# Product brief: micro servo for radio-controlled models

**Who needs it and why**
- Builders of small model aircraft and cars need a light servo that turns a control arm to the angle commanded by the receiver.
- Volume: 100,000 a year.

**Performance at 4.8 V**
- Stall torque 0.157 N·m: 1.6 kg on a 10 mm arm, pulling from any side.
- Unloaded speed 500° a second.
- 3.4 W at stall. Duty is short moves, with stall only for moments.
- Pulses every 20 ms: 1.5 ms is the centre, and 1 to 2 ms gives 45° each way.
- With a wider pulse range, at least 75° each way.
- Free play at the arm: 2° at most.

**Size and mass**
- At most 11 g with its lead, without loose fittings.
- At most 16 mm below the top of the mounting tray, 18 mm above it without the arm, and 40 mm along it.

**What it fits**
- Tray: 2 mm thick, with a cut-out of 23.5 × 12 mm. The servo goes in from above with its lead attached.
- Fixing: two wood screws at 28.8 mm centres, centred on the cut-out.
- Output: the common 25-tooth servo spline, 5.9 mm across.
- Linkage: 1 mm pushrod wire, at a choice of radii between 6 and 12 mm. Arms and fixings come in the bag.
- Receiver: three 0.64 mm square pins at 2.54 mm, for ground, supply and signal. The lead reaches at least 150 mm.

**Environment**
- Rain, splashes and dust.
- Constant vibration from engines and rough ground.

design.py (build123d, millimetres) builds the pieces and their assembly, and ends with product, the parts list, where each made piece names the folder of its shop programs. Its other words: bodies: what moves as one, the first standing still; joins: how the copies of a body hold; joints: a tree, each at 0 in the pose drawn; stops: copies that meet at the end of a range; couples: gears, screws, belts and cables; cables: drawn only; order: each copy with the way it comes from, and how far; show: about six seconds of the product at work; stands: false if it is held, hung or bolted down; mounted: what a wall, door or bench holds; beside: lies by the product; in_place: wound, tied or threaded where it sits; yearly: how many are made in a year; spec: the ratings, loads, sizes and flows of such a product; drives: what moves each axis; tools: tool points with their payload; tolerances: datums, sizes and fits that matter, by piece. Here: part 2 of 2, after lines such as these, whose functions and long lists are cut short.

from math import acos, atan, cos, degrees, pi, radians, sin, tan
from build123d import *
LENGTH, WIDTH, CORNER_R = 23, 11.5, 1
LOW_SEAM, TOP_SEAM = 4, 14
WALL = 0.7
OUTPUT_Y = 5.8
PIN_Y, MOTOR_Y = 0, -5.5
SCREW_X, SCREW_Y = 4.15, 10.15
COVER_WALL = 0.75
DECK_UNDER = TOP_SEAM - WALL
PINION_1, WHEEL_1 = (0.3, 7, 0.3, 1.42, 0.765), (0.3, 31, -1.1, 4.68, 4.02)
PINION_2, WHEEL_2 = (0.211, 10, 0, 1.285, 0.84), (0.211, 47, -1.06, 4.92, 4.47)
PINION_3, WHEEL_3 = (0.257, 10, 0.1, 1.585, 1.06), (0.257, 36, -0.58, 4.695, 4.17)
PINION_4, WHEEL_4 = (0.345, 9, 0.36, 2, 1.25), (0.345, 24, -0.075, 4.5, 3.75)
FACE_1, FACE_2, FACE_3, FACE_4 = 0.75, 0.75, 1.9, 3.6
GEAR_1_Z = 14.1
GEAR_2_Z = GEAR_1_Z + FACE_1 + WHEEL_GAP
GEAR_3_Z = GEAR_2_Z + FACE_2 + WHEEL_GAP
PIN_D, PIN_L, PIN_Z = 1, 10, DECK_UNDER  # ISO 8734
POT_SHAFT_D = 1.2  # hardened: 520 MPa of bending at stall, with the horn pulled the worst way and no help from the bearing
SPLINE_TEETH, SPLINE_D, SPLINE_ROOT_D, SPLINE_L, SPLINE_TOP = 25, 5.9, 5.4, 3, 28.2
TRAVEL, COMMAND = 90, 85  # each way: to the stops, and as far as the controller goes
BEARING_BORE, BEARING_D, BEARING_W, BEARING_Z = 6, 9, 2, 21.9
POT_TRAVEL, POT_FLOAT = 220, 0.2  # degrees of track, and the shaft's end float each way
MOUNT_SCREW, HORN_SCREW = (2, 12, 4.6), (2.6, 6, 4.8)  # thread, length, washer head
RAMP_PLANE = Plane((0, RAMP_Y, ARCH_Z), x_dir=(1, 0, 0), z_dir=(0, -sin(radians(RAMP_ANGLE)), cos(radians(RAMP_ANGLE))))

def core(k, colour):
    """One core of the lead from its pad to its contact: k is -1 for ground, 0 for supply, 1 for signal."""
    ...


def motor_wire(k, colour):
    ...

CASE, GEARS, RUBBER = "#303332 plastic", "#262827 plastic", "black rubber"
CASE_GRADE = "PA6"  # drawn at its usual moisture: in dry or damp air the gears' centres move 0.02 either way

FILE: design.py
GEAR_GRADE = "PBT-GF30"
MOTOR = "micro brushed DC motor, flat can 8 x 10 x 12, shaft 1, 4.8 V, 18000 rpm, stall 1.25 mN m at 0.7 A, 3 W"
POTENTIOMETER = f"servo potentiometer 5k linear, carbon film, {POT_TRAVEL} deg, hardened flatted shaft {POT_SHAFT_D}"
BEARING = "miniature ball bearing 6 x 9 x 2, shielded, silicone oil"
PLUG = "servo plug, universal, 3 crimp contacts at 2.54 mm, 3 A"
UP, DOWN = [0, 0, 1], [0, 0, -1]


def copies(name, count):
    return [f"{name}-{k + 1}" for k in range(count)]


def tapping_thread(d, length, *_):
    return [{"male": True, "d": d, "pitch": -0.4 * d, "from": [0, 0, 0], "to": [0, 0, -length]}]


KIT = ["Six-arm horn-1", "Four-arm horn-1", *copies("Grommet", 2), *copies("Eyelet", 2), *copies("Mounting screw", 2), "Horn screw-1"]

product = {
    "name": "Micro analog RC servo",
    "yearly": 100000,
    "pieces": {
        "Top cover": {"folder": "top_cover", "material": CASE_GRADE, "finish": CASE},
        "Middle case": {"folder": "middle_case", "material": CASE_GRADE, "finish": CASE},
        "Bottom cover": {"folder": "bottom_cover", "material": CASE_GRADE, "finish": CASE},
        "First gear": {"folder": "first_gear", "material": GEAR_GRADE, "finish": GEARS},
        "Second gear": {"folder": "second_gear", "material": GEAR_GRADE, "finish": GEARS},
        "Third gear": {"folder": "third_gear", "material": GEAR_GRADE, "finish": GEARS},
        "Output gear": {"folder": "output_gear", "material": GEAR_GRADE, "finish": GEARS},
        "Motor pinion": {"folder": "motor_pinion", "material": "brass C360", "finish": "brass"},
        "Control board": {"folder": "control_board", "material": "FR4", "finish": "green plastic"},
        "Insulating pad": {"folder": "insulating_pad", "material": "foam", "finish": "dark grey foam"},
        "Lead seal": {"folder": "lead_seal", "material": "rubber NBR", "finish": RUBBER},
        "Label": {"folder": "label", "material": "PET", "finish": "#dfcb98 plastic"},
        "Six-arm horn": {"folder": "six_arm_horn", "material": "PA6", "finish": "black plastic"},
        "Four-arm horn": {"folder": "four_arm_horn", "material": "PA6", "finish": "black plastic"},
        "Grommet": {"folder": "grommet", "material": "rubber NBR", "finish": RUBBER},
        "Motor": {"bought": MOTOR, "material": "steel", "finish": "zinc steel", "grams": 2.1},
        "Motor rotor": {"bought": MOTOR, "material": "steel", "finish": "copper", "grams": 0.9},
        "Potentiometer": {"bought": POTENTIOMETER, "material": "PBT-GF30", "finish": "#8fc46a plastic", "grams": 0.45},
        "Potentiometer shaft": {"bought": POTENTIOMETER, "material": "stainless steel 420", "finish": "steel", "grams": 0.2},
        "Bearing inner ring": {"bought": BEARING, "material": "bearing steel 100Cr6", "finish": "steel", "grams": 0.14},
        "Bearing outer ring": {"bought": BEARING, "material": "bearing steel 100Cr6", "finish": "steel", "grams": 0.26},
        "Gear pin": {"bought": "hardened dowel pin 1 m6 x 10, steel, ISO 8734", "material": "bearing steel 100Cr6", "finish": "steel", "grams": 0.06},
        "Case screw": {"bought": "TAPPING 1x15"},
        "Shaft O-ring": {"bought": "ORING 6x0.5", "material": "rubber NBR", "finish": RUBBER},
        "Plug housing": {"bought": PLUG, "material": "PA6", "finish": "black plastic", "grams": 0.2},
        "Plug contact": {"bought": PLUG, "material": "phosphor bronze", "finish": "brass", "grams": 0.06},
        "Twist tie": {"bought": "twist tie, gold foil on soft wire", "material": "PET", "finish": "#e6c42e plastic", "grams": 0.05},
        "Eyelet": {"bought": "brass eyelet 2.6 x 0.25 x 4", "material": "brass C260", "finish": "brass", "grams": 0.08},
        "Mounting screw": {"bought": "washer-head tapping screw 2 x 12", "material": "steel", "finish": "nickel", "grams": 0.36, "threads": tapping_thread(*MOUNT_SCREW)},
        "Horn screw": {"bought": "washer-head tapping screw 2.6 x 6", "material": "steel", "finish": "blackened steel", "grams": 0.33, "threads": tapping_thread(*HORN_SCREW)},
    },
    "bodies": {
        "case": ["Middle case-1", "Top cover-1", "Bottom cover-1"],
        "output": ["Output gear-1", "Bearing inner ring-1", "Potentiometer shaft-1"],
        "third gear": ["Third gear-1"],
        "second gear": ["Second gear-1"],
        "first gear": ["First gear-1"],
        "rotor": ["Motor rotor-1", "Motor pinion-1"],
    },
    "joins": [
        ["Motor pinion-1", "Motor rotor-1", "press"],
        ["Motor-1", "Middle case-1", "glue"],
        ["Potentiometer-1", "Middle case-1", "glue"],
        ["Insulating pad-1", "Potentiometer-1", "glue"],
        ["Control board-1", "Potentiometer-1", "solder"],
        ["Gear pin-1", "Middle case-1", "press"],
        ["Gear pin-1", "Top cover-1", "press"],  # it stands on the divider, and this socket is blind
        ["Output gear-1", "Potentiometer shaft-1", "press"],  # down to the shoulder of a flat, with two crush ribs
        ["Bearing inner ring-1", "Output gear-1", "press"],  # on six crush ribs, down to the shoulder; the outer ring slides into the cover
        ["Label-1", "Top cover-1", "glue"],
    ],
    "joints": [
        {"name": "output", "type": "hinge", "on": "case", "moves": "output", "at": [0, OUTPUT_Y, BEARING_Z], "axis": UP, "range": [-TRAVEL, TRAVEL]},
        {"name": "third gear", "type": "hinge", "on": "case", "moves": "third gear", "at": [0, PIN_Y, GEAR_3_Z], "axis": UP},
        {"name": "second gear", "type": "hinge", "on": "case", "moves": "second gear", "at": [0, OUTPUT_Y, GEAR_2_Z], "axis": UP},  # it runs on the potentiometer's shaft
        {"name": "first gear", "type": "hinge", "on": "case", "moves": "first gear", "at": [0, PIN_Y, GEAR_1_Z], "axis": UP},
        {"name": "rotor", "type": "hinge", "on": "case", "moves": "rotor", "at": [0, MOTOR_Y, DECK_UNDER], "axis": UP},
    ],
    # A push on the output passes from its wheel through the second gear into the deck's bushing, with no gap to close; the wiper keeps its float.
    # A pull lifts it by the end play, less than the potentiometer's float, until the bearing meets the cover's shoulder.
    "stops": [{"joint": "output", "at": end, "between": ["Output gear-1", "Top cover-1"]} for end in (-TRAVEL, TRAVEL)],
    "couples": [
        {"follows": "third gear", "drive": "output", "ratio": -WHEEL_4[1] / PINION_4[1], "between": ["Third gear-1", "Output gear-1"]},
        {"follows": "second gear", "drive": "third gear", "ratio": -WHEEL_3[1] / PINION_3[1], "between": ["Second gear-1", "Third gear-1"]},
        {"follows": "first gear", "drive": "second gear", "ratio": -WHEEL_2[1] / PINION_2[1], "between": ["First gear-1", "Second gear-1"]},
        {"follows": "rotor", "drive": "first gear", "ratio": -WHEEL_1[1] / PINION_1[1], "between": ["Motor pinion-1", "First gear-1"]},
    ],
    # Stall: 1.25 mN m x 0.92 (bridge) x 200 x 0.7 (gears), less 0.003 for the O-ring, is 0.158 N m, of which a third lasts.
    # Free: 18000 rpm, less 7% for the drag of gears and seal, over 200 is 0.12 s for 60 degrees.
    "drives": [{"joint": "output", "by": ["Motor-1", "Motor rotor-1"], "rated": 0.052, "peak": 0.157, "speed": 500, "brake": False}],
    "tools": [{"on": "Output gear-1", "at": [0, OUTPUT_Y, SPLINE_TOP], "payload_kg": 1.6}],  # at stall; it pulls on a horn 10 mm from this point
    # Supply: one rail of 4.8 V from the receiver through the plug and the red and brown cores to J1; 0.7 A at stall, 1.3 A for some milliseconds of a reversal.
    # Command: pulses every 20 ms on the orange core, to J1 and the controller U1; 1.5 ms is the centre, 1 to 2 ms is 45 degrees each way, and 85 is the limit.
    # Without pulses the motor is off; there is no brake or stop button.
    # Motor: the bridge Q1 to Q4 (2.3 A), whose four gates U1 switches with a dead time, through J2 and the red and black wires.
    # Potentiometer: across the rail, which is also U1's reference, and read by U1; its three legs are soldered into the board.
    "cables": [core(-1, "#7a2f1c plastic"), core(0, "#e03a1e plastic"), core(1, "#f2793f plastic"), motor_wire(0, "red plastic"), motor_wire(1, "black plastic")],
    "order": [
        {"put": ["Middle case-1"]},
        {"group": "motor", "steps": [{"put": ["Motor-1", "Motor rotor-1"]}, {"put": ["Motor pinion-1"], "from": UP, "travel": 4}]},
        {"put": ["@motor"], "from": DOWN, "travel": 14},
        {"put": ["Potentiometer-1", "Potentiometer shaft-1"], "from": DOWN, "travel": 19},
        {"put": ["Gear pin-1"], "from": UP, "travel": 9},
        {"put": ["First gear-1"], "from": UP, "travel": 10},
        {"put": ["Second gear-1"], "from": UP, "travel": 9},
        {"put": ["Third gear-1"], "from": UP, "travel": 8},
        {"group": "output", "steps": [{"put": ["Output gear-1"]}, {"put": ["Bearing inner ring-1", "Bearing outer ring-1"], "from": UP, "travel": 8},
                                      {"put": ["Shaft O-ring-1"], "from": UP, "travel": 6}]},
        {"put": ["@output"], "from": UP, "travel": 8},  # down onto the second gear, with an anvil behind the potentiometer's shaft; teeth and axles are then greased
        {"put": ["Top cover-1"], "from": UP, "travel": 16},
        {"put": ["Insulating pad-1"], "from": DOWN, "travel": 10},
        {"put": ["Control board-1"], "from": DOWN, "travel": 8},
        {"put": ["Lead seal-1"], "from": DOWN, "travel": 8},  # already threaded on the lead, which is soldered to the board
        {"put": ["Bottom cover-1"], "from": DOWN, "travel": 8},
        {"put": copies("Case screw", 4), "from": DOWN, "travel": 19},
        {"put": ["Label-1"], "from": list(RAMP_PLANE.z_dir), "travel": 12},
        {"put": ["Plug housing-1", *copies("Plug contact", 3)], "from": UP, "travel": 30},  # it comes crimped on the lead
        {"put": ["Twist tie-1"], "in_place": "tied"},
        {"put": KIT, "from": UP, "travel": 30},
    ],
    "show": [
        {"move": {"output": 45}, "seconds": 0.8}, {"move": {"output": -45}, "seconds": 1.2},
        {"move": {"output": COMMAND}, "seconds": 1.5}, {"move": {"output": -COMMAND}, "seconds": 1.8}, {"move": {"output": 0}, "seconds": 0.9},
    ],
    # The seats that set the gears' centres are cored from one half of each mould, whose pins are corrected after the first shots.
    # Each compound gear is reamed true to its teeth.
    "tolerances": {
        "Middle case": {"datums": [[SCREW_X, PIN_Y, TOP_SEAM], [0, PIN_Y, TOP_SEAM - WALL / 2], [0, OUTPUT_Y, GEAR_1_Z]],
                        "features": [{"at": [0, MOTOR_Y, TOP_SEAM - WALL / 2], "position": 0.04}, {"at": [0, OUTPUT_Y, GEAR_1_Z], "position": 0.04}]},
        "Top cover": {"datums": [[WIDTH / 2 - COVER_WALL / 2, PIN_Y, TOP_SEAM], [0, OUTPUT_Y, BEARING_Z + BEARING_W / 2]],
                      "features": [{"at": [0, PIN_Y, PIN_Z + PIN_L - 0.5], "position": 0.04}]},
        **{gear: {"features": [{"at": [0, 0, FACE_1], "size": "H7", "position": 0.04}]} for gear in ("First gear", "Second gear", "Third gear")},
    },
    "stands": False,
    "mounted": ["Top cover-1"],
    "beside": KIT,
    "spec": {
        "grams": 9.6,
        "volts": 4.8,
        "watts": 3.4,  # at stall
        "loads": [{"joint": "output", "newton_metres": 0.157}],
    },
}
